**Background**

Builders of control panels need a hand-operated rotary changeover switch, ON-OFF-ON, that moves a load's three phases, neutral and one control wire from the mains to a standby supply. It is fitted in the door or front of a closed, dry indoor cabinet. It is worked a few times a week, often by someone who has never used it before.

**Goals**

- Five poles switch together. Each ON connects one supply, OFF opens everything, and the two supplies are never joined.
- It carries 25 A at 440 V AC, 50 Hz, and is switched under load.
- The knob stays in each position. Turning it takes no more than 1 N m, and a full hand of 3 N m against the end of travel does no harm.
- An installer can connect wires of 1 to 4 mm² from above and below, and retighten them with the switch in place.
- Production cost is at most 7 euros, at 100,000 a year.

**Constraints**

- Panel: 1 to 5 mm thick, with four 4.5 mm holes on 36 x 36 mm and a centre hole of 8.5 mm.
- The panel layout leaves a field of 50 x 50 mm for the switch, in front and behind.
- Depth behind the panel: at most 95 mm.
- Mass: at most 250 g, as only the panel carries it.
- Insulation to IEC 60947 for 6 kV impulse: 5.5 mm clearance between poles and to metal that can be touched.
- Fault current of 5 kA behind a 25 A fuse.
- No finger may reach live metal (IP20). Plastics that hold live metal must not feed a flame.

---

## What the brief comes down to

Five poles with two supplies make ten contacts, and 95 mm of depth has to hold them. The hand gives two load cases: under 1 N m to switch, and 3 N m against the end stop. The 5.5 mm clearance decides where metal may run. The cost limit favours few different pieces, each made in large numbers.

## Fitting ten contacts into the depth

A terminal needs a screw with a wire lane on each side, so its plate is 11.2 mm wide. With 1.8 mm from one pole's terminals to the next, 1.6 of it solid floor, the pitch is 11.2 + 1.8 = 13 mm.

| Choice | Taken | Rejected, and why |
|---|---|---|
| Contacts per deck | two, above and below one cam | one: ten decks take 130 mm, over the 95 allowed |
| Drive through the decks | plastic cams plugged into each other | a 5 mm steel shaft right through: its corners pass about 5.4 mm from the terminal screws' tips, so the insulation would hang on the joints between the cams |
| Clamping the stack | plastic bars with short screws | bare 3 mm studs: 9.3 - 3.5 - 1.5 = 4.3 mm from the terminal screws' heads when these are backed out, with unsealed seams between |
| Deck material | glass-filled nylon | thermoset: better against arcs, but slower to mould and needs deflashing, 500,000 times a year; cost decides |
| Mounting plate and detent housing | glass-filled nylon | die-cast zinc: every 10 cm³ weighs 67 g, not 14 g, which uses up the mass allowance |

Depth behind the panel is 6 (mounting plate) + 9.5 (detent housing) + 65 (decks) + 2.5 (cover) + 2 (tie-bar heads) = 85 mm.

## Never both supplies at once

Each deck has two followers, 180° apart. The cam holds both out at radius 7.5 mm, except over one zone that drops to 4.9 mm. That zone, flanks and roundings included, spans about 24° to 156°, or 132°, so it cannot lie under both followers. Turned one way it frees the upper follower, turned the other way the lower.

I take 60° a side. At 45° the 23° flank would shrink to about 17° and push harder. At 90° the wrist turns further for no gain.

The cam forces the contacts open. In closing it lets go: the follower ends up to 0.6 mm clear of it, so only the springs set the contact force, and this gap takes up wear.

Each contact spring has a rate of 80,000 x 0.35⁴ / (8 x 3.65³ x 3.3) = 0.94 N/mm. Closed, it is compressed 2.1 mm and gives 2 N a tip. The bridge carries 25 / (1 x 5.2) = 4.8 A/mm² over a few millimetres of copper. Each break opens 2 mm, and there are two in series.

## A knob that should not rest halfway

Two rollers press into opposite notches of a six-pointed wheel. One roller would push the wheel sideways against its bearing with up to 46 N; two cancel.

Each of the four springs rises from 11 to 23 N over a lift of 1.8 mm. The average torque up to the crest is 4 x 17 N x 1.8 mm / 0.52 rad = 0.23 N m. With the slope's peak, friction and the contacts, I estimate 0.5 to 0.8 N m at the knob. The crests are pointed, with a 1 mm radius, to leave little to rest on.

## Stopping a full hand early

The 3 N m should not travel through plastic cams. A steel washer keyed to the shaft, ahead of the star wheel, swings two arms against shoulders in the mounting plate.

- Each arm takes 3000 / (2 x 7.9) = 190 N.
- The shoulder sees 190 / (4.6 x 1.5) = 28 MPa.
- The shaft's oblong end sees 3000 / (0.22 x 5.6 x 4.4²) = 126 MPa in torsion.
- Its corners press on the washer with 3000 / (2 x 2.4) = 625 N each, over 1.5 mm of thickness. This is the hardest-worked spot.

## Panels from 1 to 5 mm

The shaft is fixed to the rear body, so a thicker panel brings the frame closer to the knob. The gap is 4 mm less the panel's thickness. Over 3 mm, the 2 mm spacer under the knob screw moves into the knob's socket, ahead of the shaft. At 5 mm the gap is then 4 + 2 - 5 = 1 mm.

## Materials and processes

| Pieces | Material | Process, and what it asks |
|---|---|---|
| Decks, rear cover, tie bars, mounting plate, detent housing, star wheel, knob | PA6-GF30 V0 | injection moulding; draft, corings for even walls |
| Cams | PA6 V0 | injection moulding; one shape for all decks |
| Followers | PBT-GF30 V0 | injection moulding; takes up little water, so the guides stay free |
| Detent slides | acetal | injection moulding; slides well |
| Frame, pointer | ABS V0 | injection moulding; openings under the frame's hooks |
| Window | polycarbonate | injection moulding |
| Terminals, two hands | brass C260, tinned | progressive die; bend radius near one thickness, extruded collar for the thread |
| Bridges; legend | copper; aluminium 1050 | blanking |
| Stop washer | spring steel | blanking; rounded corners |
| Shaft | 23MnB4, zinc plated | cold heading, then tapping |
| Springs | spring steel | coiling, closed ends |

Bought parts are the silver-nickel contact rivets, terminal screws with captive clamps, 4 x 8 rollers, M4 inserts, screws, lock washer and spacer.

## Building from the front backwards

1. Lay the star wheel, slides with springs, rollers, stop washer and shaft in the detent housing. Close it with the mounting plate, its inserts already set. A jig holds the stack from here on.
2. Add a deck, its cam, four terminals and two contacts, all from behind. Do this five times in all.
3. Fit the cover and tie bars, and drive the tie screws from the front.
4. Test the switching programme, insulation and torque.
5. On the panel, fit the frame, legend, window and knob.

The cams plug together one way only, as one spline tooth is missing. The star wheel itself still fits the shaft two ways, half a turn apart. A wheel set wrong swaps the supplies, and a shaft set wrong has the knob point down at OFF. The jig must set both, and the programme test, driven through a keyed socket, must catch them. The knob fits the shaft one way only, as one corner of the square and of its socket is cut off, 1.4 mm along each side. On a plain square it could go on a quarter turn out, and would then point only 90 - 60 = 30° from OFF with a supply on.

## Check against the brief

| Target | Verdict |
|---|---|
| Five poles, supplies never joined | met: zone of about 130°, followers 180° apart |
| 25 A at 440 V, under load | to be tested |
| Stays in position | met at the three notches: no cam flank pushes there, and the detent resists with 0.23 N m on average; open at the crest, see below |
| First-time user | not shown: the legend plate's position marks aren't in the model yet |
| Up to 1 N m to turn | to be tested; estimate 0.5 to 0.8 |
| 3 N m at the stop | not shown: the pressure at the shaft's keyed corners and in the knob's socket must be worked out, then tested; if the corners yield, the shaft must be hardened or the washer thickened |
| Wire of 1 to 4 mm² | lane met: 8.8 - 1.75 - 3.8 = 3.25 mm beside the screw, for a gauge 2.8 wide; clamping to be tested |
| Retightening in place | missed within the 50 mm field, as (50 - 39) / 2 = 5.5 mm a side takes no screwdriver; met only where a screwdriver can reach in from the side. Unless the buyer can keep both sides clear, the decks must change before release |
| 7 euros | not costed, which quotes and assembly times must settle; served by one deck and one cam used five times, thermoplastics and stamped contacts |
| Panel pattern, 1 to 5 mm | met; at 5 mm the M4 screws still hold 12 - 1.3 - 5 - 1 = 4.7 mm |
| 50 x 50 mm field | met: front 48 x 48, body 46.5 high and 39 wide over the tie-bar heads |
| 95 mm depth | met: 85 |
| 250 g | met: 200 g |
| 5.5 mm clearance | to be tested; estimate 5.5, with no margin, so the shortest paths must first be worked out with tolerances |
| 5 kA behind a 25 A fuse | to be tested |
| IP20, flame | V0 grades chosen; finger test to be done |

Trade-offs I accept, except where marked open:

- Each pole's two outputs end at separate terminals, and the installer links them to the load.
- The break follows the hand and is slow.
- With friction near 0.1, a knob let go at about 25° to 32° may hang on the crest. The contacts are then almost fully open. Open: the star wheel needs sharper crests, or the detent less friction, before release.
- The tie screws hold in plastic threads, whose clamping relaxes. They also run into the first deck, where only plastic parts them from live screws. Open: the clamping left after creep and the air path to the live screws must be worked out and tested.
- There is no gasket, so the front suits dry rooms only.

I can't accept the open gap of 2 x 2 = 4 mm: under 5.5, it makes this a load switch and not a disconnector, yet people will trust OFF while working on the load. Before release each break must open at least 5.5 / 2 = 2.75 mm, with deck, cam, springs and turning torque worked out again. The open contacts must then pass a disconnector's impulse test, which is set higher than the 6 kV between poles. The model doesn't have the changes required before release yet: it still has the 4 mm gap, the crests on which the knob may hang, and the decks whose screws can only be retightened from the side.

design.py (build123d, millimetres) builds the pieces and their assembly, and ends with product, the parts list, where each made piece names the folder of its shop programs. Its other words: bodies: what moves as one, the first standing still; joins: how the copies of a body hold; joints: a tree, each at 0 in the pose drawn; holds_by: the pair that keeps a setting, or hand, or load; stops: copies that meet at the end of a range; followers: pushed along until they touch; springs: their two ends; order: each copy with the way it comes from, and how far; show: about six seconds of the product at work; stands: false if it is held, hung or bolted down; mounted: what a wall, door or bench holds; set: formed after fitting; yearly: how many are made in a year; spec: the ratings, loads, sizes and flows of such a product. Part 1 of 2:

FILE: design.py
"""Rotary cam changeover switch, ON-OFF-ON, five poles, 25 A."""
from math import cos, radians, sin, tan

from build123d import *


DRAFT = 0.6  # degrees, on moulded walls
LEAN = tan(radians(DRAFT))
PLAY = 0.15  # a side, in bearings, and between moulded walls and what they hold
SLIP = 0.1  # a side, in seats and in the shaft's bearings
ROOM = 0.25  # a side, in drafted guides; ahead of the shaft's flange; beside the detent springs
OVERLAP = 0.5  # of cuts that run into each other
LEAD_IN = 0.3  # on ends that are plugged in
THROW = 60  # degrees from OFF to each ON

PLATE, PLATE_R = 48, 4.5
AXIS_Z = PLATE / 2
FIX_PITCH, FIX_HOLE, CENTRE_HOLE = 36, 4.5, 8.5
FRAME_T, RIM, EDGE_R = 6.5, 1.2, 0.6
FRAME_FLOOR, RIB, RIB_D = 1.3, 1.1, 34
WINDOW_T, LEGEND_T = 1.6, 0.3
LEGEND_SEAT = FRAME_T - WINDOW_T - LEGEND_T
COLLAR_D, KEY_D, KEY_Y = 24, 3.4, 12.2
RING, RING_DEPTH = 2, 0.6  # sunk ring round the window's hole
HOOK_W, HOOK_T, BARB, BARB_H, SLIT = 6, 0.9, 0.5, 0.7, 1.2
PRY_W = 6  # gap in the collar, behind the knob, where a screwdriver lifts the window
MOUNT_T = 6
WALL, CORE_R = 1.8, 0.6
PANEL_SCREW = (4, 12, 8, 3.1)  # thread, length, head, its height
# The heat-set inserts go in from behind, against a shoulder; their knurl, 0.5 over the hole, melts into its wall and is left off
INSERT, INSERT_SHOULDER, CORNER_PAD = (5, PANEL_SCREW[0], 5), 4.2, 12.4  # insert: its hole, thread, length

# Knob, from the rear of its skirt
KNOB_GAP, KNOB_H = 4, 22.5
SKIRT_D, SKIRT_H = 27, 5.5
LEVER_W, LEVER_ROOT, COVE = 9.4, 11.2, 1.2
TAIL, TAIL_Z, NOSE, SLOPE = 23.3, 8.5, 5.3, 27
KNOB_BORE = 6.2
HUB_D, HUB_L, SOCKET_DEPTH, KNOB_WEB, KNOB_HOLE = 9.2, 2, 10, 2, 3.4
CORING_W, CORING_ROOF = 6.4, 2.8
CORINGS = ((-21.5, -14, TAIL_Z), (-11, -5, 0), (5, 10.5, 0))  # in the lever: from, to, mouth
POINTER_W, POINTER_FROM, POINTER_TO = 2.8, 8.2, 15.7
POINTER_T = 1.4
KNOB_SCREW, KNOB_THREAD = (3, 10, 5.6, 2.4), 7
LOCK_WASHER = (5.6, 3.1, 1)  # outside, bore, thickness
SPACER = (5, 3.2, 2)  # on panels over 3 thick it goes into the socket, ahead of the shaft

# Shaft and end stop
SQUARE, SQUARE_PLAY, SQUARE_R = 5, 0.15, 0.4
KNOB_KEY = 1.4  # cut off one corner of the square, along each side
KEYED_END = (5.6, 4.4)  # oblong, so that star wheel and stop washer fit only in step
JOURNAL_D, JOURNAL_L, FLANGE_D, FLANGE_T, SHAFT_TAIL = 7.3, 2.5, 9, 1.5, 6.6
STOP_T, STOP_HUB, STOP_REACH, STOP_ARM = 1.5, 11, 11, 4

# Detent; it and the cams are greased
NECK_D, NECK_L, EAR_W, EAR_T = 37.5, 9.5, 8.6, 1.2
WHEEL_T, WHEEL_BOSS, WHEEL_SOCKET = 8, 0.5, 5.5  # the boss keeps the stop washer off the slides
DETENT_DEPTH = WHEEL_T + 2 * PLAY
NOTCH_R, TOOTH_R, TOOTH_ARC, CREST_R, ROOT_R = 4.8, 7.3, 5, 1, 1  # pointed teeth: root, point, radius of the flanks, roundings
ROLLER_D, ROLLER_SEAT, ROLLER_Y = 4, 4.2, 7.33
SLIDE_W, SLIDE_FOOT, SLIDE_SEAT, SLIDE_TOP, SLIDE_BACK, SLIDE_TRAVEL = 21.2, 6.7, 8.5, 11, 12.5, 1.9
DETENT_X, DETENT_SEAT, POCKET_R, PIP = 6.5, 15.2, 0.4, (3.8, 1)  # the pips centre the springs
DETENT_SPRING = dict(wire=0.7, outer=5.4, active_coils=3.4, free_length=8.3, fitted_length=DETENT_SEAT - SLIDE_SEAT)

# Decks, from the front face; x across, y up and down
DECKS, PITCH, BODY_D, BODY_W = 5, 13, 46.5, 38
FLOOR, SKIN = 1.8, 1.1
SCREW_Y, SCREW_Z, ARCH_W = 9.3, 8.8, 6.2
POCKET_X, POCKET_Z, SHROUD_X, SHROUD_END, SHROUD_Y, SHROUD_R = 9.5, 3.3, 15, 18, 16, 14
CROWN_X, CROWN_Y, CROWN_R = 7, 18.6, 4  # the crown is rounded into each wire pocket
VENT_X, VENT_Y, VENT_DEPTH, VENT_WALL, VENT_R = (4, 7.5), (14.8, 21), 2, 1.5, 1  # corings ahead of the spring seats
CAM_ROOM, TIP_ROOM, WEB_CORING = 8, (5.8, 6.8), (9.3, 11, 0, 3)
THRUST_RIB = (11.7, 12.7)  # behind each terminal, against the screwdriver's push
WIRE_RAMP = (11.5, 13)  # leads the wire under the clamp
DIMPLE_W, DIMPLE_Y, DIMPLE_DEPTH = 4.8, (17, 21.6), 0.8
WING_DEPTH, WING_TOP, WING_STEP = 1.5, 13.2, 0.8  # recesses in the front face
LAND_X = 13  # a land in each recess holds the rear edge of the terminal ahead
TONGUE_T, TONGUE_H = 0.9, 0.85
COVER_T = 2.5

# Tie bars; the terminal numbers on them are left off
STRIP_W, CAP_W, CAP_T, CAP_PROUD = 5.6, 6.4, 2, 0.6
BAR_W, BAR_X, BAR_BOSS, HEAD_W, HEAD_X = 6.6, 12.4, 16.5, 10, (9, 16.5)
TIE_X, TIE_HOLE, TIE_PILOT, TIE_BOSS, SPIGOT_H = 15.3, 3.2, 2.5, 6, 1.2
TIE_SCREW = (2.9, 25, 5.5, 2.4)
TIE_SINK, TIE_GAP = 2.7, 0.9  # the gap ahead of the bar lets the screw clamp the stack

# Cams
CAM_HIGH, CAM_LOW, CAM_T, CAM_R = 7.5, 4.9, 3, 1.5
FLANK = (29, 52)  # angles from OFF: the contacts are wide open before the detent's crest
CAM_HUB, CAM_JOURNAL, CAM_BORE = 9.6, 8, 2.8
SPLINE_ROOT, SPLINE_TIP, SPLINE_W, SPLINES, PLUG_L = 5, 7, 1.5, 6, 2.8

# Contacts. Terminals: screw clamps to IEC 60999 for 1 to 4 mm2, gauge A3 (2.4 x 2.8), in a lane 3.25 wide on each side of the screw
STRIP_T, BEND_R, LEG_W, LEG_R, LEG_CUT = 1, 0.8, 9.6, 1.5, 4.2
TERMINAL_W, FOOT_Y, SHOULDER_Y, LEG_Y, LEG_END = 11.2, 4.6, 12.6, 13.4, 2.5
THREAD_COLLAR = 1.1
TERMINAL_SCREW, TERMINAL_PITCH, SCREW_NECK = (3.5, 7, 7, 2.6), 0.6, (2.8, 1.4)  # the clamp is captive on the neck
CLAMP_W, CLAMP_H, CLAMP_HOLE, CLAMP_FLAT, CLAMP_LIP = 9.6, 6.8, 3, 7, 0.6
CLAMP_RIB, CLAMP_RIBS = 0.6, 4.4  # width and spacing of two ribs across the wire
TIP_X, TIP_D, TIP_H, TIP_DOME = 4.8, 4, 0.6, 0.2
RIVET_D, RIVET_TAIL = 2, (3, 0.4)
LIFT, BRIDGE_L, BRIDGE_W = 2, 14.6, 5.2
BRIDGE_Y = LEG_Y + STRIP_T + 2 * TIP_H + LIFT  # its underside at OFF
CONTACT_Z = SCREW_Z - (TERMINAL_W - BRIDGE_W) / 2  # deep in the deck, for 6.3 of creepage through its seam
FOLLOWER_T, FOLLOWER_TOP, OVERTRAVEL, GUIDE_X = 2.4, 20.8, 0.2, 2.9
KEEPER_L, KEEPER_T = 5.2, 1.5  # the follower's arms behind the springs
SEAT_Y, WEAR = 21.2, 0.6  # the springs' seat; room under the closed bridge
CONTACT_SPRING = dict(wire=0.35, outer=4, active_coils=3.3, free_length=6.7, fitted_length=SEAT_Y - BRIDGE_Y - STRIP_T)

# Places along the axis, from the front of the frame
NECK_AT = FRAME_T + MOUNT_T
WHEEL_AT = NECK_AT + PLAY
STOP_AT = WHEEL_AT - WHEEL_BOSS - STOP_T
DECK_AT = [NECK_AT + NECK_L + k * PITCH for k in range(DECKS)]
COVER_AT = DECK_AT[-1] + PITCH
SHAFT_NOSE = STOP_AT + KNOB_GAP + SOCKET_DEPTH  # from the rear of its flange
WEB_AT = -KNOB_GAP - SOCKET_DEPTH - KNOB_WEB
CATCH = FRAME_T - RING_DEPTH + BARB - SLIP  # where the frame's barbs stand out furthest
CHANNEL_Y = BAR_W / 2 + PLAY
WING_Y = FOOT_Y - PLAY
SLOT_X = POCKET_X - STRIP_T - PLAY
KEEPER_Z = CONTACT_Z + CONTACT_SPRING["outer"] / 2 + PLAY
ON_FACE = (Align.CENTER, Align.CENTER, Align.MIN)
UNDER_FACE = (Align.CENTER, Align.CENTER, Align.MAX)


def drafted(sketch, start, end):
    """Prisms of a sketch from z = start to z = end, which narrow toward the end."""
    neutral = Plane((0, 0, start), z_dir=(0, 0, end - start))
    prisms = [Solid.extrude(Pos(0, 0, start) * face, (0, 0, end - start)) for face in sketch.faces()]
    return [p.draft([f for f in p.faces() if abs(f.normal_at().Z) < 0.5], neutral, DRAFT) for p in prisms]


def quarters(x0, x1, y0, y1, mode=Mode.ADD):
    """Sketches a rectangle and its mirror images about both axes."""
    with GridLocations(x0 + x1, y0 + y1, 2, 2):
        Rectangle(x1 - x0, y1 - y0, mode=mode)


def symmetric(*upper):
    """An outline from the corners of its upper half."""
    return [*[(x, -y) for x, y in upper], *reversed(upper)]


def plate_outline(inset=0):
    with BuildSketch() as outline:
        RectangleRounded(PLATE - 2 * inset, PLATE - 2 * inset, PLATE_R - inset)
    return outline.sketch


def keyhole(grow=0):
    with BuildSketch() as hole:
        Circle(COLLAR_D / 2 + grow)
        with Locations((0, KEY_Y)):
            Circle(KEY_D / 2 + grow)
    return hole.sketch


def spline(grow=0):
    """One tooth is left out, so that a cam fits one way only; the flanks are a push fit, without backlash."""
    with BuildSketch() as teeth:
        Circle(SPLINE_ROOT / 2 + grow)
        with PolarLocations(0, SPLINES - 1, 360 / SPLINES, 360 - 360 / SPLINES):
            Rectangle(SPLINE_TIP / 2 + grow, SPLINE_W, align=(Align.MIN, Align.CENTER))
    return teeth.sketch


def shaft_hole(sides, play):
    with BuildSketch() as hole:
        RectangleRounded(sides[0] + play, sides[1] + play, SQUARE_R)
    return hole.sketch


def knob_key(play=0, floor=0, lean=0):
    """The flat on one corner of the shaft's square and of its socket, so that the knob fits one way only."""
    middle = (SQUARE + play - KNOB_KEY) / 2
    return Plane((middle, middle, floor), z_dir=(cos(radians(45)), sin(radians(45)), lean))


def body_outline():
    with BuildSketch() as outline:
        Circle(BODY_D / 2)
        Rectangle(BODY_W, BODY_D + 2, mode=Mode.INTERSECT)
        quarters(BAR_X - PLAY, BODY_W / 2 - SKIN, 0, CHANNEL_Y, Mode.SUBTRACT)
        quarters(BAR_X, BODY_W, 0, STRIP_W / 2 + PLAY, Mode.SUBTRACT)
    return outline.sketch


def front_recesses():
    """In each deck and in the rear cover: they take the tongues, terminals and wires of the piece ahead."""
    with BuildPart() as recesses:
        with BuildSketch():
            quarters(SLOT_X, BODY_W / 2 - SKIN, WING_Y, WING_TOP)
            quarters(POCKET_X + PLAY, LAND_X, WING_Y + TONGUE_T + 2 * SLIP, WING_TOP, Mode.SUBTRACT)
        extrude(amount=WING_DEPTH)
        with BuildSketch():
            quarters(POCKET_X, SHROUD_X, WING_Y, BODY_D / 2)
        extrude(amount=WING_STEP)
    return recesses.part


def tongues():
    with BuildSketch() as ribs:
        quarters(POCKET_X + 2 * PLAY, BODY_W / 2 - SKIN - PLAY, WING_Y + SLIP, WING_Y + SLIP + TONGUE_T)
    return ribs.sketch


def slope_y(z):
    """Height of the knob's sloping face."""
    return NOSE + (KNOB_H - z) * tan(radians(SLOPE))


def pointer_section(grow=0):
    low, high = POINTER_FROM - grow, POINTER_TO + grow
    with BuildSketch(Plane.YZ) as section:
        Polygon(*[(slope_y(z) - drop, z) for z, drop in ((low, 0), (high, 0), (high, POINTER_T), (low, POINTER_T))], align=None)
    return section.sketch


def make_knob():
    with BuildPart() as lever:
        with BuildSketch(Plane.XZ):
            Polygon((-LEVER_ROOT / 2, SKIRT_H), (LEVER_ROOT / 2, SKIRT_H), (LEVER_W / 2, KNOB_H), (-LEVER_W / 2, KNOB_H), align=None)
        extrude(amount=TAIL, both=True)
        with BuildSketch(Plane.YZ):
            Polygon((-TAIL, TAIL_Z), (-SKIRT_D / 2, TAIL_Z), (-SKIRT_D / 2, SKIRT_H), (slope_y(SKIRT_H), SKIRT_H), (NOSE, KNOB_H), (-TAIL + (KNOB_H - TAIL_Z) * LEAN, KNOB_H), align=None)
        extrude(amount=LEVER_ROOT, both=True, mode=Mode.INTERSECT)
        fillet([e for e in lever.edges() if e.center().Z > TAIL_Z + 1], EDGE_R)
    with BuildPart() as knob:
        Box(2 * SKIRT_D, 2 * SKIRT_D, SKIRT_H, align=ON_FACE)
        add(lever.part)
        fillet([e for e in knob.edges().filter_by(Axis.Y) if abs(e.center().Z - SKIRT_H) < 0.01 and abs(e.center().X) < LEVER_ROOT], COVE)
        with BuildPart(mode=Mode.INTERSECT):
            Cone(SKIRT_D / 2 - SKIRT_H * LEAN, SKIRT_D / 2, SKIRT_H, align=ON_FACE)
            with Locations((0, 0, SKIRT_H)):
                Cylinder(SKIRT_D / 2, KNOB_H, align=ON_FACE)
            with Locations((0, -TAIL, TAIL_Z)):
                Box(SKIRT_D, SKIRT_D, KNOB_H, align=ON_FACE)
        # Corings from behind
        with BuildSketch(mode=Mode.PRIVATE) as hollow:
            Circle(SKIRT_D / 2 - WALL)
            Circle(HUB_D / 2, mode=Mode.SUBTRACT)
        add(drafted(hollow.sketch, 0, SKIRT_H - WALL), mode=Mode.SUBTRACT)
        for y0, y1, mouth in CORINGS:
            with BuildPart(mode=Mode.SUBTRACT):
                with BuildSketch(mode=Mode.PRIVATE) as coring:
                    with Locations((0, (y0 + y1) / 2)):
                        RectangleRounded(CORING_W, y1 - y0, 2 * CORE_R)
                add(drafted(coring.sketch, mouth, KNOB_H - WALL if y0 < 0 else POINTER_TO + SKIN))
                split(bisect_by=Plane((0, NOSE - CORING_ROOF, KNOB_H), z_dir=(0, cos(radians(SLOPE)), sin(radians(SLOPE)))), keep=Keep.BOTTOM)
        Cylinder(HUB_D / 2, HUB_L, align=UNDER_FACE)
        with BuildPart(mode=Mode.SUBTRACT):
            add(shaft_socket(shaft_hole((SQUARE, SQUARE), SQUARE_PLAY), -HUB_L, SOCKET_DEPTH))
            split(bisect_by=knob_key(SQUARE_PLAY, SOCKET_DEPTH, LEAN), keep=Keep.BOTTOM)
        with BuildSketch(mode=Mode.PRIVATE) as bore:
            Circle(KNOB_BORE / 2)
        add(drafted(bore.sketch, KNOB_H, SOCKET_DEPTH + KNOB_WEB), mode=Mode.SUBTRACT)
        Cylinder(KNOB_HOLE / 2, KNOB_H, align=ON_FACE, mode=Mode.SUBTRACT)
        extrude(pointer_section(SLIP), POINTER_W / 2 + SLIP, both=True, mode=Mode.SUBTRACT)
    return knob.part


def shaft_socket(hole, mouth, floor):
    """Fits the shaft at its floor and widens toward its mouth."""
    with BuildSketch() as section:
        add(hole)
        offset(amount=abs(floor - mouth) * LEAN)
    return drafted(section.sketch, mouth, floor)


def make_pointer():
    with BuildPart() as pointer:
        extrude(pointer_section(), POINTER_W / 2, both=True)
    return pointer.part


def make_window():
    with BuildPart() as window:
        extrude(plate_outline(RIM + PLAY), WINDOW_T)
        chamfer(window.edges().group_by(Axis.Z)[-1], EDGE_R / 2)
        extrude(keyhole(PLAY), WINDOW_T, mode=Mode.SUBTRACT)
        extrude(Pos(0, 0, WINDOW_T) * keyhole(RING), -RING_DEPTH, mode=Mode.SUBTRACT)
    return window.part


def make_legend():
    with BuildPart() as legend:
        with BuildSketch():
            add(plate_outline(RIM + PLAY))
            add(keyhole(BARB + PLAY), mode=Mode.SUBTRACT)
        extrude(amount=LEGEND_T)
    return legend.part


def hook_windows():
    with BuildPart() as windows:
        add(drafted(Face.make_rect(COLLAR_D + 2 * (BARB + SLIT), HOOK_W + SLIT), 0, CATCH))
        Cone(COLLAR_D / 2 - CATCH * LEAN, COLLAR_D / 2, CATCH, align=ON_FACE, mode=Mode.SUBTRACT)
    return windows.part


def make_frame():
    with BuildPart() as frame:
        add(drafted(plate_outline(), 0, FRAME_T))
        fillet(frame.edges().group_by(Axis.Z)[-1], EDGE_R)
        add(drafted(plate_outline(RIM), FRAME_T, FRAME_FLOOR), mode=Mode.SUBTRACT)
        with BuildSketch(mode=Mode.PRIVATE) as ribs:  # they carry the legend plate
            for turn in (0, 90):
                Rectangle(RIB, PLATE - RIM, rotation=turn)
            Circle(RIB_D / 2)
            Circle(RIB_D / 2 - RIB, mode=Mode.SUBTRACT)
        add(drafted(ribs.sketch, FRAME_FLOOR, LEGEND_SEAT))
        with BuildSketch(mode=Mode.PRIVATE) as collar:
            add(keyhole())
            Circle(COLLAR_D / 2 - RIB, mode=Mode.SUBTRACT)
            Rectangle(PLATE, HOOK_W + 2 * SLIT, mode=Mode.SUBTRACT)
            Rectangle(PRY_W, PLATE, align=(Align.CENTER, Align.MAX), mode=Mode.SUBTRACT)
        add(drafted(collar.sketch, FRAME_FLOOR, CATCH))
        # Two hooks hold the window, and their sloped barbs give way when it is prised; the floor is open under them
        add(hook_windows(), mode=Mode.SUBTRACT)
        with BuildPart():
            with BuildSketch(Plane.XZ):
                r, back = COLLAR_D / 2, CATCH * LEAN
                Polygon((r - back - HOOK_T, 0), (r - back, 0), (r - BARB * LEAN, CATCH - BARB), (r + BARB, CATCH), (r + BARB, CATCH + BARB_H / 4),
                        (r, CATCH + BARB_H), (r - HOOK_T + back, CATCH + BARB_H), align=None)
            revolve(axis=Axis.Z)
            add(drafted(Face.make_rect(PLATE, HOOK_W), 0, 2 * FRAME_T), mode=Mode.INTERSECT)
        with BuildSketch():
            Circle(CENTRE_HOLE / 2)
            with GridLocations(FIX_PITCH, FIX_PITCH, 2, 2):
                Circle(FIX_HOLE / 2)
        extrude(amount=FRAME_FLOOR, mode=Mode.SUBTRACT)
    return frame.part


def make_mounting_plate():
    stop_z = STOP_AT - ROOM - FRAME_T
    with BuildPart() as mount:
        add(drafted(plate_outline(), 0, MOUNT_T))
        fillet(mount.edges().group_by(Axis.Z)[-1], EDGE_R)
        # Corings in the panel face
        with BuildSketch(mode=Mode.PRIVATE) as outer:
            add(plate_outline(WALL))
            Circle(STOP_REACH + PLAY + WALL, mode=Mode.SUBTRACT)
            with GridLocations(FIX_PITCH + WALL, FIX_PITCH + WALL, 2, 2):
                RectangleRounded(CORNER_PAD, CORNER_PAD, PLATE_R, mode=Mode.SUBTRACT)
            with GridLocations(2 * TIE_X, 0, 2, 1):
                Circle(TIE_BOSS / 2 + WALL, mode=Mode.SUBTRACT)
            for turn in (0, 45, 90, 135):
                Rectangle(2 * PLATE, RIB, rotation=turn, mode=Mode.SUBTRACT)
        add(drafted(outer.sketch, 0, MOUNT_T - WALL), mode=Mode.SUBTRACT)
        with BuildSketch() as inner:
            Circle(STOP_REACH - CORE_R)
            Circle(FLANGE_D / 2 + WALL, mode=Mode.SUBTRACT)
            for turn in (0, 45, 135):
                Rectangle(PLATE, RIB, rotation=turn, mode=Mode.SUBTRACT)
            fillet(inner.vertices(), CORE_R)
        extrude(amount=stop_z - WALL, mode=Mode.SUBTRACT)
        # Room that the stop washer sweeps; its ends are the stops
        with BuildSketch(Plane.XY.offset(MOUNT_T)):
            Circle(STOP_REACH + 3 * PLAY)
            apex = STOP_ARM / 2 / cos(radians(THROW))
            x, y = PLATE * cos(radians(THROW)), apex + PLATE * sin(radians(THROW))
            for turn in (0, 180):
                Polygon((0, apex), (x, y), (-x, y), align=None, rotation=turn, mode=Mode.SUBTRACT)
            Circle(STOP_HUB / 2 + 2 * PLAY)
        extrude(amount=stop_z - MOUNT_T, mode=Mode.SUBTRACT)
        with Locations((0, 0, stop_z)):
            CounterBoreHole(JOURNAL_D / 2 + SLIP, FLANGE_D / 2 + ROOM, FLANGE_T)
        with Locations((0, 0, MOUNT_T)), GridLocations(2 * TIE_X, 0, 2, 1):
            CounterBoreHole(TIE_HOLE / 2, TIE_BOSS / 2 + SLIP, SPIGOT_H)
        with GridLocations(2 * TIE_X, 0, 2, 1):
            Cylinder(TIE_SCREW[2] / 2 + 2 * PLAY, TIE_SINK, align=ON_FACE, mode=Mode.SUBTRACT)
        with Locations((0, 0, MOUNT_T)), GridLocations(FIX_PITCH, FIX_PITCH, 2, 2):
            CounterBoreHole(INSERT_SHOULDER / 2, INSERT[0] / 2, INSERT[2])
    return mount.part


def make_shaft():
    with BuildPart() as shaft:
        extrude(shaft_hole((SQUARE, SQUARE), 0), SHAFT_NOSE)
        split(bisect_by=knob_key(), keep=Keep.BOTTOM)
        extrude(shaft_hole(KEYED_END, 0), -SHAFT_TAIL)
        Cylinder(FLANGE_D / 2, FLANGE_T, align=ON_FACE)
        Cylinder(JOURNAL_D / 2, FLANGE_T + JOURNAL_L, align=ON_FACE)
        with Locations((0, 0, SHAFT_NOSE)):
            Hole(KNOB_SCREW[0] / 2, KNOB_THREAD)
    return shaft.part


def make_stop_washer():
    with BuildPart() as washer:
        with BuildSketch() as outline:
            Rectangle(PLATE, STOP_ARM)
            Circle(STOP_REACH, mode=Mode.INTERSECT)
            Circle(STOP_HUB / 2)
            fillet(outline.vertices(), STOP_T / 2)
            add(shaft_hole(KEYED_END, SQUARE_PLAY), mode=Mode.SUBTRACT)
        extrude(amount=STOP_T)
    return washer.part


def make_star_wheel():
    corners = [Vector(0, TOOTH_R if k % 2 else NOTCH_R).rotate(Axis.Z, -k * THROW / 2) for k in range(720 // THROW + 1)]
    length = NECK_L - 2 * PLAY
    with BuildPart() as wheel:
        with BuildSketch(mode=Mode.PRIVATE) as star:
            with BuildLine():
                for start, end in zip(corners, corners[1:]):
                    RadiusArc(start, end, TOOTH_ARC)
            make_face()
            fillet([v for v in star.vertices() if Vector(v).length > NOTCH_R + 1], CREST_R)
            fillet([v for v in star.vertices() if Vector(v).length < NOTCH_R + 0.01], ROOT_R)
        add(drafted(star.sketch, 0, WHEEL_T))
        with BuildSketch(mode=Mode.PRIVATE) as hub:
            Circle(CAM_HUB / 2)
        add(drafted(hub.sketch, WHEEL_T, length))
        extrude(hub.sketch, -WHEEL_BOSS)
        add(shaft_socket(shaft_hole(KEYED_END, 0), -WHEEL_BOSS, WHEEL_SOCKET - WHEEL_BOSS), mode=Mode.SUBTRACT)
        extrude(Pos(0, 0, length) * spline(SLIP), -PLUG_L - PLAY, mode=Mode.SUBTRACT)
    return wheel.part


def make_detent_slide():
    with BuildPart() as slide:
        with BuildSketch(mode=Mode.PRIVATE) as outline:
            with Locations((0, SLIDE_FOOT)):
                Rectangle(SLIDE_W, SLIDE_TOP - SLIDE_FOOT, align=(Align.CENTER, Align.MIN))
                Rectangle(2 * DETENT_X, SLIDE_BACK - SLIDE_FOOT, align=(Align.CENTER, Align.MIN))
            with Locations((0, SLIDE_SEAT)), GridLocations(2 * DETENT_X, 0, 2, 1):
                RectangleRounded(DETENT_SPRING["outer"] + 2 * ROOM, DETENT_SEAT, POCKET_R, align=(Align.CENTER, Align.MIN), mode=Mode.SUBTRACT)
            with Locations((0, ROLLER_Y + ROLLER_D / 2)):
                Circle(ROLLER_SEAT / 2, align=(Align.CENTER, Align.MAX), mode=Mode.SUBTRACT)
        add(drafted(outline.sketch, 0, WHEEL_T / 2))
        mirror(about=Plane.XY)
        with BuildSketch(Plane.XZ.offset(OVERLAP - SLIDE_SEAT)):
            with GridLocations(2 * DETENT_X, 0, 2, 1):
                Circle(PIP[0] / 2)
        extrude(amount=-OVERLAP - PIP[1])
    return slide.part


def make_detent_housing():
    spring_d = DETENT_SPRING["outer"]
    with BuildPart() as housing:
        with BuildSketch(mode=Mode.PRIVATE) as neck:
            Circle(NECK_D / 2)
        add(drafted(neck.sketch, NECK_L, 0))
        with BuildSketch(Plane.XY.offset(NECK_L)):
            Rectangle(BODY_W, EAR_W)
        extrude(amount=-EAR_T)
        extrude(Pos(0, 0, NECK_L) * tongues(), TONGUE_H)
        with GridLocations(2 * TIE_X, 0, 2, 1):
            Cylinder(TIE_BOSS / 2, SPIGOT_H, align=UNDER_FACE)
        chamfer(housing.edges().group_by(Axis.Z)[0], LEAD_IN)
        # Room for wheel, slides and springs, and corings beside it
        with BuildSketch(mode=Mode.PRIVATE) as rooms:
            Rectangle(SLIDE_W + 3 * PLAY, 2 * (SLIDE_TOP + SLIDE_TRAVEL + PLAY))
            Rectangle(2 * DETENT_X - spring_d, 2 * (SLIDE_BACK + SLIDE_TRAVEL + PLAY))
        add(drafted(rooms.sketch, 0, DETENT_DEPTH), mode=Mode.SUBTRACT)
        seats = Face.make_rect(2 * (DETENT_X + PLAY) + spring_d, 2 * DETENT_SEAT + DETENT_DEPTH * LEAN)
        add(drafted(seats, 0, (DETENT_DEPTH + spring_d) / 2 + PLAY), mode=Mode.SUBTRACT)
        with BuildSketch(mode=Mode.PRIVATE) as corings:
            quarters(SLIDE_W / 2 + WALL, NECK_D, TIE_HOLE / 2 + WALL, NECK_D)
            Circle(NECK_D / 2 - WALL, mode=Mode.INTERSECT)
            fillet(corings.vertices(), CORE_R)
        add(drafted(corings.sketch, 0, NECK_L - WALL), mode=Mode.SUBTRACT)
        with BuildSketch(mode=Mode.PRIVATE) as bearing:
            Circle(CAM_HUB / 2 + SLIP)
        add(drafted(bearing.sketch, DETENT_DEPTH, NECK_L), mode=Mode.SUBTRACT)
        with BuildSketch(mode=Mode.PRIVATE) as holes:
            with GridLocations(2 * TIE_X, 0, 2, 1):
                Circle(TIE_HOLE / 2 + SLIP)
        add(drafted(holes.sketch, -SPIGOT_H, NECK_L), mode=Mode.SUBTRACT)
    return housing.part


def shroud_reliefs():
    """What the wire pockets take off above the rounded shrouds of the terminal screws."""
    with BuildPart() as relief:
        with BuildSketch(Plane.YZ.offset(SHROUD_X - OVERLAP)):
            Polygon((SCREW_Y, POCKET_Z + 2 * PLAY), (BODY_D / 2, POCKET_Z), (BODY_D / 2, PITCH), (SCREW_Y, PITCH), align=None)
            with Locations((SHROUD_Y - SHROUD_R, SCREW_Z)):
                Circle(SHROUD_R, mode=Mode.SUBTRACT)
        extrude(amount=SHROUD_END - SHROUD_X + OVERLAP)
        mirror(about=Plane.YZ)
        mirror(about=Plane.XZ)
    return relief.part


def make_deck():
    guide, chamber = FOLLOWER_T / 2 + ROOM, BRIDGE_L / 2 + ROOM
    plate_z, lane_z = SCREW_Z - TERMINAL_W / 2 - SLIP, 2 * SCREW_Z - PITCH - WING_STEP
    leg_top, seat_y = LEG_Y + STRIP_T + PLAY, SEAT_Y + (PITCH - CONTACT_Z) * LEAN
    tunnel = TERMINAL_SCREW[2] + 2 * PLAY
    pocket_y = SCREW_Y - tunnel / 2 - PLAY
    spring_r = CONTACT_SPRING["outer"] / 2 + PLAY
    with BuildPart() as deck:
        add(drafted(body_outline(), PITCH, 0))
        with BuildSketch(mode=Mode.PRIVATE) as pockets:  # for the wires
            quarters(CROWN_X, POCKET_X, CROWN_Y, BODY_D / 2)
            with GridLocations(2 * (POCKET_X - CROWN_R), 2 * CROWN_Y, 2, 2):
                Circle(CROWN_R, mode=Mode.SUBTRACT)
            quarters(POCKET_X, SHROUD_X, pocket_y, BODY_D / 2)
            quarters(POCKET_X - OVERLAP, POCKET_X, pocket_y, leg_top)
        add(drafted(pockets.sketch, PITCH, POCKET_Z), mode=Mode.SUBTRACT)
        with BuildPart():  # the pockets' floors rise to the clamps' edges, and hold the terminals' front edges
            with BuildSketch(Plane.YZ.offset(POCKET_X)):
                Polygon((WIRE_RAMP[1], POCKET_Z), (WIRE_RAMP[0], lane_z), (WING_Y, lane_z), (WING_Y, POCKET_Z), align=None)
            extrude(amount=SHROUD_X - POCKET_X)
            mirror(about=Plane.YZ)
            mirror(about=Plane.XZ)
        with BuildSketch(mode=Mode.PRIVATE) as middle:  # cam room and follower guides
            Circle(CAM_ROOM)
            quarters(0, guide, 0, seat_y)
            quarters(GUIDE_X, TIP_ROOM[0], 0, SCREW_Y)
            quarters(*WEB_CORING)
        add(drafted(middle.sketch, PITCH, FLOOR), mode=Mode.SUBTRACT)
        for floor, rooms in (
            (plate_z, [(SLOT_X, POCKET_X + PLAY, WING_Y, leg_top), (GUIDE_X, POCKET_X, TIP_ROOM[1], THRUST_RIB[0]),  # terminal's plate, screw's tip
                       (GUIDE_X, POCKET_X, THRUST_RIB[1], leg_top), (LEG_END - PLAY, chamber, LEG_Y - PLAY, BRIDGE_Y),  # its leg, contact chamber
                       (0, chamber, BRIDGE_Y - LIFT - WEAR, BRIDGE_Y + STRIP_T + OVERTRAVEL + 2 * SLIP)]),
            (CONTACT_Z - spring_r, [(TIP_X - spring_r, TIP_X + spring_r, BRIDGE_Y, seat_y)]),  # spring seats
            (KEEPER_Z - ROOM, [(0, TIP_X, BRIDGE_Y, seat_y)]),  # followers' arms
        ):
            with BuildSketch(mode=Mode.PRIVATE) as level:
                for corners in rooms:
                    quarters(*corners)
            add(drafted(level.sketch, PITCH, floor), mode=Mode.SUBTRACT)
        add(shroud_reliefs(), mode=Mode.SUBTRACT)
        # Tunnels for the screws' heads, and the narrower arches that keep them captive
        for width, x0, x1 in ((tunnel, SHROUD_X - OVERLAP, BODY_W / 2 - SKIN), (ARCH_W, SHROUD_X, BODY_W)):
            with BuildPart(mode=Mode.SUBTRACT):
                with BuildSketch(Plane.YZ.offset(x0)):
                    with Locations((SCREW_Y, SCREW_Z)):
                        Circle(width / 2)
                        Trapezoid(width, PITCH - SCREW_Z, 90 + DRAFT, align=(Align.CENTER, Align.MIN))
                extrude(amount=x1 - x0)
                mirror(about=Plane.YZ)
                mirror(about=Plane.XZ)
        extrude(Pos(0, 0, PITCH) * tongues(), TONGUE_H)
        # Front face
        add(front_recesses(), mode=Mode.SUBTRACT)
        with BuildSketch(mode=Mode.PRIVATE) as vents:
            quarters(*VENT_X, *VENT_Y)
            Circle(BODY_D / 2 - VENT_WALL, mode=Mode.INTERSECT)
            fillet(vents.vertices().group_by(lambda v: abs(v.X))[-1], VENT_R)
        add(drafted(vents.sketch, 0, VENT_DEPTH), mode=Mode.SUBTRACT)
        with BuildSketch():
            quarters(0, DIMPLE_W / 2, *DIMPLE_Y)
        extrude(amount=DIMPLE_DEPTH, mode=Mode.SUBTRACT)
        Hole(CAM_JOURNAL / 2 + PLAY)
    return deck.part


def make_rear_cover():
    with BuildPart() as cover:
        extrude(body_outline(), COVER_T)
        add(front_recesses(), mode=Mode.SUBTRACT)
        Cylinder(SPLINE_ROOT / 2 + SLIP - PLAY, PLUG_L, align=UNDER_FACE)  # bearing of the last cam
        with Locations((0, 0, COVER_T)):
            Hole(CAM_BORE / 2, COVER_T + PLUG_L - WALL)
    return cover.part


def tie_pilot():
    depth = BAR_BOSS - WALL
    return Solid.make_cone((TIE_PILOT + depth * LEAN) / 2, (TIE_PILOT - depth * LEAN) / 2, depth)


def make_tie_bar():
    """From the screw's axis at the front of the stack; x points outward."""
    length = DECKS * PITCH + COVER_T
    inner, shoulder, face = BAR_X - TIE_X, BODY_W / 2 - SKIN - PLAY - TIE_X, BODY_W / 2 - SLIP - TIE_X
    with BuildPart() as bar:
        with BuildSketch(Plane.XY.offset(TIE_GAP)):
            Polygon(*symmetric((inner, BAR_W / 2 - (shoulder - inner) * LEAN), (shoulder, BAR_W / 2)), align=None)
            Rectangle(face, STRIP_W, align=(Align.MIN, Align.CENTER))
        extrude(amount=length - TIE_GAP)
        chamfer(bar.edges().group_by(Axis.Z)[0].filter_by(lambda e: e.center().X < shoulder - PLAY), LEAD_IN)
        with BuildSketch(Plane.XY.offset(length)):
            Polygon(*symmetric((HEAD_X[0] - TIE_X, HEAD_W / 2 - SLIP), (HEAD_X[1] - TIE_X, HEAD_W / 2), (shoulder, CAP_W / 2), (face + CAP_PROUD, CAP_W / 2)), align=None)
        extrude(amount=CAP_T)
        with BuildSketch(Plane.YZ.offset(inner)):  # coring
            with Locations((0, (BAR_BOSS + length - WALL) / 2)):
                RectangleRounded(BAR_W - 2 * WALL, length - WALL - BAR_BOSS, 2 * CORE_R)
        extrude(amount=shoulder - inner - SKIN, taper=1, mode=Mode.SUBTRACT)
        add(tie_pilot(), mode=Mode.SUBTRACT)
    return bar.part


def make_cam():
    """One low zone: it lies under the upper follower at one ON and under the lower one at the other."""
    def point(r, angle):
        return r * sin(radians(angle)), r * cos(radians(angle))

    disc_z, length = CONTACT_Z - CAM_T / 2, PITCH - PLAY
    with BuildPart() as cam:
        with BuildSketch(Plane.XY.offset(disc_z)) as profile:
            with BuildLine():
                ThreePointArc(point(CAM_HIGH, -90), point(CAM_HIGH, -45), point(CAM_HIGH, FLANK[0]))
                ThreePointArc(point(CAM_HIGH, FLANK[0]), point((CAM_HIGH + CAM_LOW) / 2, sum(FLANK) / 2), point(CAM_LOW, FLANK[1]))
                ThreePointArc(point(CAM_LOW, FLANK[1]), point(CAM_LOW, THROW), point(CAM_LOW, 90))
                mirror(about=Plane.XZ)
            make_face()
            fillet([v for v in profile.vertices() if abs(v.Y) > 1], CAM_R)
        extrude(amount=CAM_T)
        with BuildSketch(mode=Mode.PRIVATE) as hub:
            Circle(CAM_HUB / 2)
        for end in (FLOOR + PLAY, length):
            add(drafted(hub.sketch, CONTACT_Z, end))
        Cylinder(CAM_JOURNAL / 2, FLOOR + PLAY, align=ON_FACE)
        extrude(spline(), -PLUG_L)
        chamfer(cam.edges().group_by(Axis.Z)[0], LEAD_IN)
        extrude(Pos(0, 0, length) * spline(SLIP), -PLUG_L - PLAY, mode=Mode.SUBTRACT)
        with BuildSketch(mode=Mode.PRIVATE) as coring:
            Circle(SPLINE_ROOT / 2 - PLAY)
        add(drafted(coring.sketch, length, FLOOR), mode=Mode.SUBTRACT)
        with Locations((0, 0, FLOOR)):
            Cone(CAM_BORE / 2 - (FLOOR + PLUG_L) * LEAN, CAM_BORE / 2, FLOOR + PLUG_L, align=UNDER_FACE, mode=Mode.SUBTRACT)
    return cam.part


def make_follower():
    """From the tip of its nose, at the front edge."""
    front_z, top, slot = FLOOR + PLAY, FOLLOWER_TOP - CAM_HIGH, STRIP_T + 2 * SLIP
    with BuildPart() as follower:
        with BuildSketch():
            with Locations((0, FOLLOWER_T / 2)):
                Circle(FOLLOWER_T / 2)
                Rectangle(FOLLOWER_T, top - FOLLOWER_T / 2, align=(Align.CENTER, Align.MIN))
        extrude(amount=PITCH - PLAY - front_z)
        with BuildSketch(Plane.YZ.offset(FOLLOWER_T / 2)):
            with Locations((top, KEEPER_Z - front_z)):
                Rectangle(FOLLOWER_TOP - BRIDGE_Y - slot, KEEPER_T, align=(Align.MAX, Align.MIN))
        mirror(extrude(amount=KEEPER_L, taper=DRAFT), Plane.YZ)
        with Locations((0, BRIDGE_Y - CAM_HIGH, 0)):
            Box(FOLLOWER_T, slot, CONTACT_Z + BRIDGE_W / 2 + PLAY - front_z, align=(Align.CENTER, Align.MIN, Align.MIN), mode=Mode.SUBTRACT)
    return follower.part


def make_bridge():
    with BuildPart() as bridge:
        with BuildSketch():
            RectangleRounded(BRIDGE_L, BRIDGE_W, STRIP_T)
            with GridLocations(2 * TIP_X, 0, 2, 1):
                Circle(RIVET_D / 2, mode=Mode.SUBTRACT)
        extrude(amount=STRIP_T)
    return bridge.part


def make_terminal():
    """From the screw's axis on the clamping face; z points into the deck, and x to its rear."""
    leg = LEG_Y - SCREW_Y
    with BuildPart() as terminal:
        with BuildSketch(Plane.YZ.offset(-TERMINAL_W / 2)) as section:
            Polygon((0, 0), (leg + STRIP_T, 0), (leg + STRIP_T, POCKET_X - LEG_END), (leg, POCKET_X - LEG_END), (leg, STRIP_T), (0, STRIP_T), align=None)
            fillet(section.vertices().sort_by_distance((leg + STRIP_T, 0, 0))[0], BEND_R + STRIP_T)
            fillet(section.vertices().sort_by_distance((leg, STRIP_T, 0))[0], BEND_R)
        extrude(amount=LEG_W)
        front_corner, rear_corner = terminal.edges().filter_by(Axis.Y).group_by(Axis.Z)[-1].sort_by(Axis.X)
        fillet(front_corner, LEG_R)
        chamfer(rear_corner, LEG_CUT)
        with BuildSketch():
            with Locations((0, (FOOT_Y + SHOULDER_Y) / 2 - SCREW_Y)):
                RectangleRounded(TERMINAL_W, SHOULDER_Y - FOOT_Y, STRIP_T / 2)
        extrude(amount=STRIP_T)
        Cylinder((TERMINAL_SCREW[0] + STRIP_T) / 2, STRIP_T + THREAD_COLLAR, align=ON_FACE)
        Hole(TERMINAL_SCREW[0] / 2)
        with BuildSketch(Plane.XZ.offset(-leg)):
            with Locations((CONTACT_Z - SCREW_Z, POCKET_X - TIP_X)):
                Circle(RIVET_D / 2)
        extrude(amount=-STRIP_T, mode=Mode.SUBTRACT)
    return terminal.part


def make_mirrored_terminal():
    return mirror(make_terminal(), Plane.YZ)


def make_wire_clamp():
    """Its edges are turned down to keep the strands in."""
    edge, flat, top = CLAMP_W / 2, CLAMP_FLAT / 2, CLAMP_LIP + STRIP_T
    with BuildPart() as clamp:
        with BuildSketch(Plane.XZ):
            Polygon((0, CLAMP_LIP), (flat, CLAMP_LIP), (flat + CLAMP_LIP, 0), (edge, 0), (edge, CLAMP_LIP), (edge - STRIP_T, top), (0, top), align=None)
            mirror(about=Plane.YZ)
        extrude(amount=CLAMP_H / 2, both=True)
        with BuildSketch(Plane.YZ):
            with Locations((0, CLAMP_LIP)), GridLocations(CLAMP_RIBS, 0, 2, 1):
                Circle(CLAMP_RIB / 2)
        extrude(amount=flat + CLAMP_LIP, both=True)
        Hole(CLAMP_HOLE / 2)
    return clamp.part


def make_contact_tip():
    """A bimetal rivet, as set."""
    with BuildPart() as tip:
        with BuildSketch(Plane.XZ):
            with BuildLine():
                Polyline((0, TIP_H), (0, 0), (TIP_D / 2, 0), (TIP_D / 2, TIP_H - TIP_DOME))
                TangentArc((0, TIP_H), (TIP_D / 2, TIP_H - TIP_DOME), tangent=(1, 0))
            make_face()
        revolve(axis=Axis.Z)
        Cylinder(RIVET_D / 2, STRIP_T, align=UNDER_FACE)
        with Locations((0, 0, -STRIP_T)):
            Cylinder(RIVET_TAIL[0] / 2, RIVET_TAIL[1], align=UNDER_FACE)
    return tip.part


def make_ring(outer, bore, length, align=ON_FACE):
    with BuildPart() as ring:
        Cylinder(outer / 2, length, align=align)
        Hole(bore / 2)
    return ring.part


def make_spring(sizes):
    return make_ring(sizes["outer"], sizes["outer"] - 2 * sizes["wire"], sizes["fitted_length"])


def make_contact_spring():
    return make_spring(CONTACT_SPRING)


def make_detent_spring():
    return make_spring(DETENT_SPRING)


def make_screw(d, length, head, height, point=0.12):
    """A cross-recessed screw; point: the length of its tip's cone, in diameters."""
    with BuildPart() as screw:
        Cylinder(head / 2, height, align=ON_FACE)
        fillet(screw.edges().group_by(Axis.Z)[-1], height * 0.45)
        Cylinder(d / 2, length, align=UNDER_FACE)
        chamfer(screw.edges().group_by(Axis.Z)[0], d * min(point, 0.4), d * point, reference=screw.faces().sort_by(Axis.Z)[0])
        with BuildSketch(Plane.XY.offset(height)):
            for turn in (0, 90):
                Rectangle(d, d / 5, rotation=turn)
        extrude(amount=-height * 0.6, mode=Mode.SUBTRACT)
    return screw.part


def make_terminal_screw():
    with BuildPart() as screw:
        add(make_screw(*TERMINAL_SCREW))
        add(make_ring(TERMINAL_SCREW[2], *SCREW_NECK, UNDER_FACE), mode=Mode.SUBTRACT)
    return screw.part


def make_lock_washer():
    outer, bore, thickness = LOCK_WASHER
    with BuildPart() as washer:
        add(make_ring(*LOCK_WASHER))
        with Locations(Location((outer / 2, 0, thickness / 2), (30, 0, 0))):
            Box(outer / 2, 2 * SLIP, bore, mode=Mode.SUBTRACT)
    return washer.part


def make_roller():
    with BuildPart() as roller:
        Cylinder(ROLLER_D / 2, WHEEL_T)
        chamfer(roller.edges().filter_by(GeomType.CIRCLE), 0.2)
    return roller.part


def front(y):
    """On the switch's axis, z toward the operator and y up."""
    return Location((0, y, AXIS_Z), (90, 0, 0))


def rear(y):
    """On the switch's axis, z toward the rear and y down."""
    return Location((0, y, AXIS_Z), (-90, 0, 0))

SIDES = (-1, 1)
HALVES = (Rot(0, 0, 180), Rot(0, 0, 0))  # upper, lower
OUTWARD = Rot(-90, 0, 0)
CORNERS = GridLocations(FIX_PITCH, FIX_PITCH, 2, 2).locations
CONTACTS = [rear(y) * half for y in DECK_AT for half in HALVES]
BRIDGES = [c * Pos(0, BRIDGE_Y, CONTACT_Z) for c in CONTACTS]
TERMINALS = [c * Pos(s * POCKET_X, SCREW_Y, SCREW_Z) * Rot(0, -90 * s, 0) for c in CONTACTS for s in SIDES]
CONTACT_SPRINGS = [b * Pos(s * TIP_X, STRIP_T, 0) * OUTWARD for b in BRIDGES for s in SIDES]
SLIDES = [rear(NECK_AT + DETENT_DEPTH / 2) * half for half in HALVES]
DETENT_SPRINGS = [d * Pos(s * DETENT_X, SLIDE_SEAT, 0) * OUTWARD for d in SLIDES for s in SIDES]

if __name__ == "__main__":
    deck, cam, follower, bridge = make_deck(), make_cam(), make_follower(), make_bridge()
    terminal, mirrored_terminal = make_terminal(), make_mirrored_terminal()
    clamp, tip, tie_bar = make_wire_clamp(), make_contact_tip(), make_tie_bar()
    slide, roller, insert = make_detent_slide(), make_roller(), make_ring(*INSERT, UNDER_FACE)
    contact_spring, detent_spring = make_contact_spring(), make_detent_spring()
    terminal_screw, panel_screw, tie_screw = make_terminal_screw(), make_screw(*PANEL_SCREW), make_screw(*TIE_SCREW, point=0.8)
    assembly = Compound(children=[
        rear(FRAME_T) * make_mounting_plate(),  # Mounting plate-1
        front(FRAME_T) * make_frame(),  # Frame-1
        front(WINDOW_T + LEGEND_T) * make_legend(),  # Legend plate-1
        front(WINDOW_T) * make_window(),  # Window-1
        *[front(FRAME_T - FRAME_FLOOR) * c * panel_screw for c in CORNERS],  # Panel screw
        *[front(NECK_AT - INSERT[2]) * c * insert for c in CORNERS],  # Panel insert
        front(-KNOB_GAP) * make_knob(),  # Knob-1
        front(-KNOB_GAP) * make_pointer(),  # Pointer-1
        front(WEB_AT) * make_ring(*SPACER),  # Knob spacer-1
        front(WEB_AT - SPACER[2]) * make_lock_washer(),  # Lock washer-1
        front(WEB_AT - SPACER[2] - LOCK_WASHER[2]) * make_screw(*KNOB_SCREW),  # Knob screw-1
        front(STOP_AT) * make_shaft(),  # Shaft-1
        rear(STOP_AT) * make_stop_washer(),  # Stop washer-1
        rear(WHEEL_AT) * make_star_wheel(),  # Star wheel-1
        rear(NECK_AT) * make_detent_housing(),  # Detent housing-1
        *[d * slide for d in SLIDES],  # Detent slide
        *[d * Pos(0, ROLLER_Y, 0) * roller for d in SLIDES],  # Detent roller
        *[s * detent_spring for s in DETENT_SPRINGS],  # Detent spring
        *[rear(y) * deck for y in DECK_AT],  # Deck
        *[rear(y) * cam for y in DECK_AT],  # Cam
        *[c * Pos(0, CAM_HIGH, FLOOR + PLAY) * follower for c in CONTACTS],  # Follower
        *[b * Pos(0, STRIP_T, 0) * Rot(90, 0, 0) * bridge for b in BRIDGES],  # Bridge
        *[b * Pos(s * TIP_X, 0, 0) * Rot(90, 0, 0) * tip for b in BRIDGES for s in SIDES],  # Contact tip
        *[s * contact_spring for s in CONTACT_SPRINGS],  # Contact spring
        *[t * terminal for t in TERMINALS[1::2]],  # Terminal
        *[t * mirrored_terminal for t in TERMINALS[::2]],  # Mirrored terminal
        *[c * Pos(s * TIP_X, LEG_Y + STRIP_T, CONTACT_Z) * OUTWARD * tip for c in CONTACTS for s in SIDES],  # Contact tip
        *[t * Rot(180, 0, 0) * clamp for t in TERMINALS],  # Wire clamp
        *[t * Rot(180, 0, 0) * Pos(0, 0, CLAMP_LIP + STRIP_T) * terminal_screw for t in TERMINALS],  # Terminal screw
        rear(COVER_AT) * make_rear_cover(),  # Rear cover-1
        *[rear(DECK_AT[0]) * half * Pos(TIE_X, 0, 0) * tie_bar for half in HALVES],  # Tie bar
        *[front(FRAME_T + TIE_SINK) * Pos(s * TIE_X, 0, 0) * tie_screw for s in SIDES],  # Tie screw
    ])


def copies(name, count):
    return [f"{name}-{k + 1}" for k in range(count)]


def pair(name, k):
    """The two copies that belong to contact or slide number k."""
    return [f"{name}-{2 * k - 1}", f"{name}-{2 * k}"]


def terminal_name(n):
    return f"{'Mirrored terminal' if n % 2 else 'Terminal'}-{(n + 1) // 2}"


def fixed_tip(n):
    """The tip in terminal number n; the bridges' tips come first."""
    return f"Contact tip-{2 * len(BRIDGES) + n}"


def made(folder, material, finish, **more):
    return dict(folder=folder, material=material, finish=finish, **more)


def spring_ends(name, places, sizes, body):
    return [{"copy": f"{name}-{k + 1}", "from": [f"{body} {k // 2 + 1}", p.position], "to": ["body", (p * Pos(0, 0, sizes["fitted_length"])).position]} for k, p in enumerate(places)]


def put(names, way, travel=20):
    return {"put": names, "from": way, "travel": travel}


def toward(place, *way):
    return [round(v) for v in (place * Pos(*way)).position - place.position]


def terminal_steps(n):
    place = TERMINALS[n - 1]
    return {"group": f"terminal {n}", "steps": [
        {"put": [terminal_name(n)]}, put([fixed_tip(n)], toward(place, 0, 1, 0), 5),
        put([f"Terminal screw-{n}", f"Wire clamp-{n}"], toward(place, 0, 0, -1), 10)]}


def contact_steps(k):
    place = CONTACTS[k - 1]
    return {"group": f"contact {k}", "steps": [
        {"put": [f"Bridge-{k}"]}, put(pair("Contact tip", k), toward(place, 0, -1, 0), 5),
        put([f"Follower-{k}"], BEHIND, 12), put(pair("Contact spring", k), toward(place, 0, 1, 0), 5)]}


def slide_steps(k):
    return {"group": f"slide {k}", "steps": [{"put": [f"Detent slide-{k}"]}, put(pair("Detent spring", k), toward(SLIDES[k - 1], 0, 1, 0), 8)]}


def deck_steps(d):
    steps = [put([f"Deck-{d}"], BEHIND), put([f"Cam-{d}"], BEHIND)]
    for n in range(4 * d - 3, 4 * d + 1):
        steps += [terminal_steps(n), put([f"@terminal {n}"], BEHIND)]
    for k in (2 * d - 1, 2 * d):
        steps += [contact_steps(k), put([f"@contact {k}"], BEHIND)]
    return steps


AHEAD, BEHIND = [0, -1, 0], [0, 1, 0]
EACH_CONTACT = range(1, 2 * DECKS + 1)
BLACK, BLUE, WHITE = "#232426 plastic", "#3a74d4 plastic", "#eeeae0 plastic"
SEMS = {"bought": "terminal screw M3.5x7, cross recess, with captive ribbed square clamp (SEMS)", "material": "steel", "finish": "zinc steel"}

product = {
    "name": "Rotary cam changeover switch, ON-OFF-ON, 5 poles, 25 A",
    "yearly": 100000,
    "pieces": {
        "Mounting plate": made("mounting_plate", "PA6-GF30 V0", BLACK),
        "Frame": made("frame", "ABS V0", BLACK),
        "Legend plate": made("legend", "aluminium 1050-H14", "brushed aluminium"),
        "Window": made("window", "PC", "clear"),
        "Knob": made("knob", "PA6-GF30 V0", BLACK),
        "Pointer": made("pointer", "ABS V0", "#d6e8f6 plastic"),
        "Shaft": made("shaft", "bolt steel 23MnB4", "zinc steel",
                      threads=[{"male": False, "d": 3, "pitch": 0.5, "from": [0, 0, SHAFT_NOSE], "to": [0, 0, SHAFT_NOSE - KNOB_THREAD]}]),
        "Stop washer": made("stop_washer", "spring steel", "blackened steel"),
        "Star wheel": made("star_wheel", "PA6-GF30 V0", WHITE),
        "Detent housing": made("detent_housing", "PA6-GF30 V0", BLACK),
        "Detent slide": made("detent_slide", "acetal (POM)", WHITE),
        "Detent spring": made("detent_spring", "spring steel", "blackened steel"),
        "Deck": made("deck", "PA6-GF30 V0", BLUE),
        "Cam": made("cam", "PA6 V0", WHITE),
        "Follower": made("follower", "PBT-GF30 V0", WHITE),
        "Bridge": made("bridge", "copper ETP", "copper"),
        "Contact spring": made("contact_spring", "spring steel", "blackened steel"),
        "Terminal": made("terminal", "brass C260", "tin"),
        "Mirrored terminal": made("mirrored_terminal", "brass C260", "tin"),
        "Rear cover": made("rear_cover", "PA6-GF30 V0", BLUE),
        "Tie bar": made("tie_bar", "PA6-GF30 V0", BLACK),
        "Contact tip": {"bought": "bimetal contact rivet 4 x 0.6, shank 2 x 1.9, silver-nickel 90/10 face 0.4 on copper", "material": "copper", "finish": "silver", "grams": 0.11, "set": True},
        "Terminal screw": {**SEMS, "grams": 1,
                           "threads": [{"male": True, "d": TERMINAL_SCREW[0], "pitch": TERMINAL_PITCH, "from": [0, 0, -SCREW_NECK[1]], "to": [0, 0, -TERMINAL_SCREW[1]]}]},
        "Wire clamp": {**SEMS, "grams": 0.5},
        "Detent roller": {"bought": "hardened bearing roller 4 x 8, DIN 5402", "material": "bearing steel 100Cr6", "finish": "steel", "grams": 0.8},
        "Panel screw": {"bought": "ISO7045 M4x12"},
        "Panel insert": {"bought": "INSERT M4x5"},
        "Knob screw": {"bought": "ISO7045 M3x10", "finish": "blackened steel"},
        "Lock washer": {"bought": "spring lock washer M3, DIN 7980, square section, 3.1 x 5.6 x 1", "material": "steel", "finish": "zinc steel", "grams": 0.1},
        "Knob spacer": {"bought": "round spacer 3.2 x 5 x 2, unthreaded", "material": "brass", "finish": "brass", "grams": 0.2},
        "Tie screw": {"bought": "TAPPING 2.9x25"},
    },
    # The rollers roll in their slides, and the bridges lie loose in their followers' slots
    "bodies": {
        "body": ["Mounting plate-1"],
        "rotor": ["Shaft-1", "Knob-1", "Pointer-1", "Knob spacer-1", "Lock washer-1", "Knob screw-1", "Stop washer-1", "Star wheel-1", *copies("Cam", DECKS)],
        **{f"detent {k}": [f"Detent slide-{k}", f"Detent roller-{k}"] for k in (1, 2)},
        **{f"contact {k}": [f"Follower-{k}", f"Bridge-{k}", *pair("Contact tip", k)] for k in EACH_CONTACT},
    },
    "joins": [
        ["Pointer-1", "Knob-1", "glue"], ["Window-1", "Frame-1", "snap"],
        *[[name, "Mounting plate-1", "press"] for name in copies("Panel insert", 4)],  # knurled and pressed in hot
        *[[fixed_tip(n), terminal_name(n), "stake"] for n in range(1, 4 * DECKS + 1)],
        *[[name, f"Bridge-{k}", "stake"] for k in EACH_CONTACT for name in pair("Contact tip", k)],
    ],
    "joints": [
        {"name": "knob", "type": "hinge", "on": "body", "moves": "rotor", "at": [0, NECK_AT, AXIS_Z], "axis": BEHIND, "range": [-THROW, THROW], "holds_by": ["Detent roller-1", "Star wheel-1"]},
        *[{"name": f"detent {k}", "type": "slide", "on": "body", "moves": f"detent {k}", "at": (d * Pos(0, SLIDE_SEAT, 0)).position, "axis": toward(d, 0, 1, 0), "range": [0, SLIDE_TRAVEL]} for k, d in enumerate(SLIDES, 1)],
        *[{"name": f"contact {k}", "type": "slide", "on": "body", "moves": f"contact {k}", "at": (c * Pos(0, LEG_Y, CONTACT_Z)).position, "axis": toward(c, 0, 1, 0), "range": [-LIFT, OVERTRAVEL]} for k, c in enumerate(CONTACTS, 1)],
    ],
    "stops": [
        *[{"joint": "knob", "at": s * THROW, "between": ["Stop washer-1", "Mounting plate-1"]} for s in SIDES],
        *[{"joint": f"contact {k}", "at": -LIFT, "between": [f"Contact tip-{2 * k}", fixed_tip(2 * k)]} for k in EACH_CONTACT],
    ],
    "followers": [
        *[{"joint": f"detent {k}", "between": [f"Detent roller-{k}", "Star wheel-1"], "toward": -1} for k in (1, 2)],
        *[{"joint": f"contact {k}", "between": [f"Follower-{k}", f"Cam-{(k + 1) // 2}"], "toward": -1} for k in EACH_CONTACT],
    ],
    "springs": spring_ends("Detent spring", DETENT_SPRINGS, DETENT_SPRING, "detent") + spring_ends("Contact spring", CONTACT_SPRINGS, CONTACT_SPRING, "contact"),
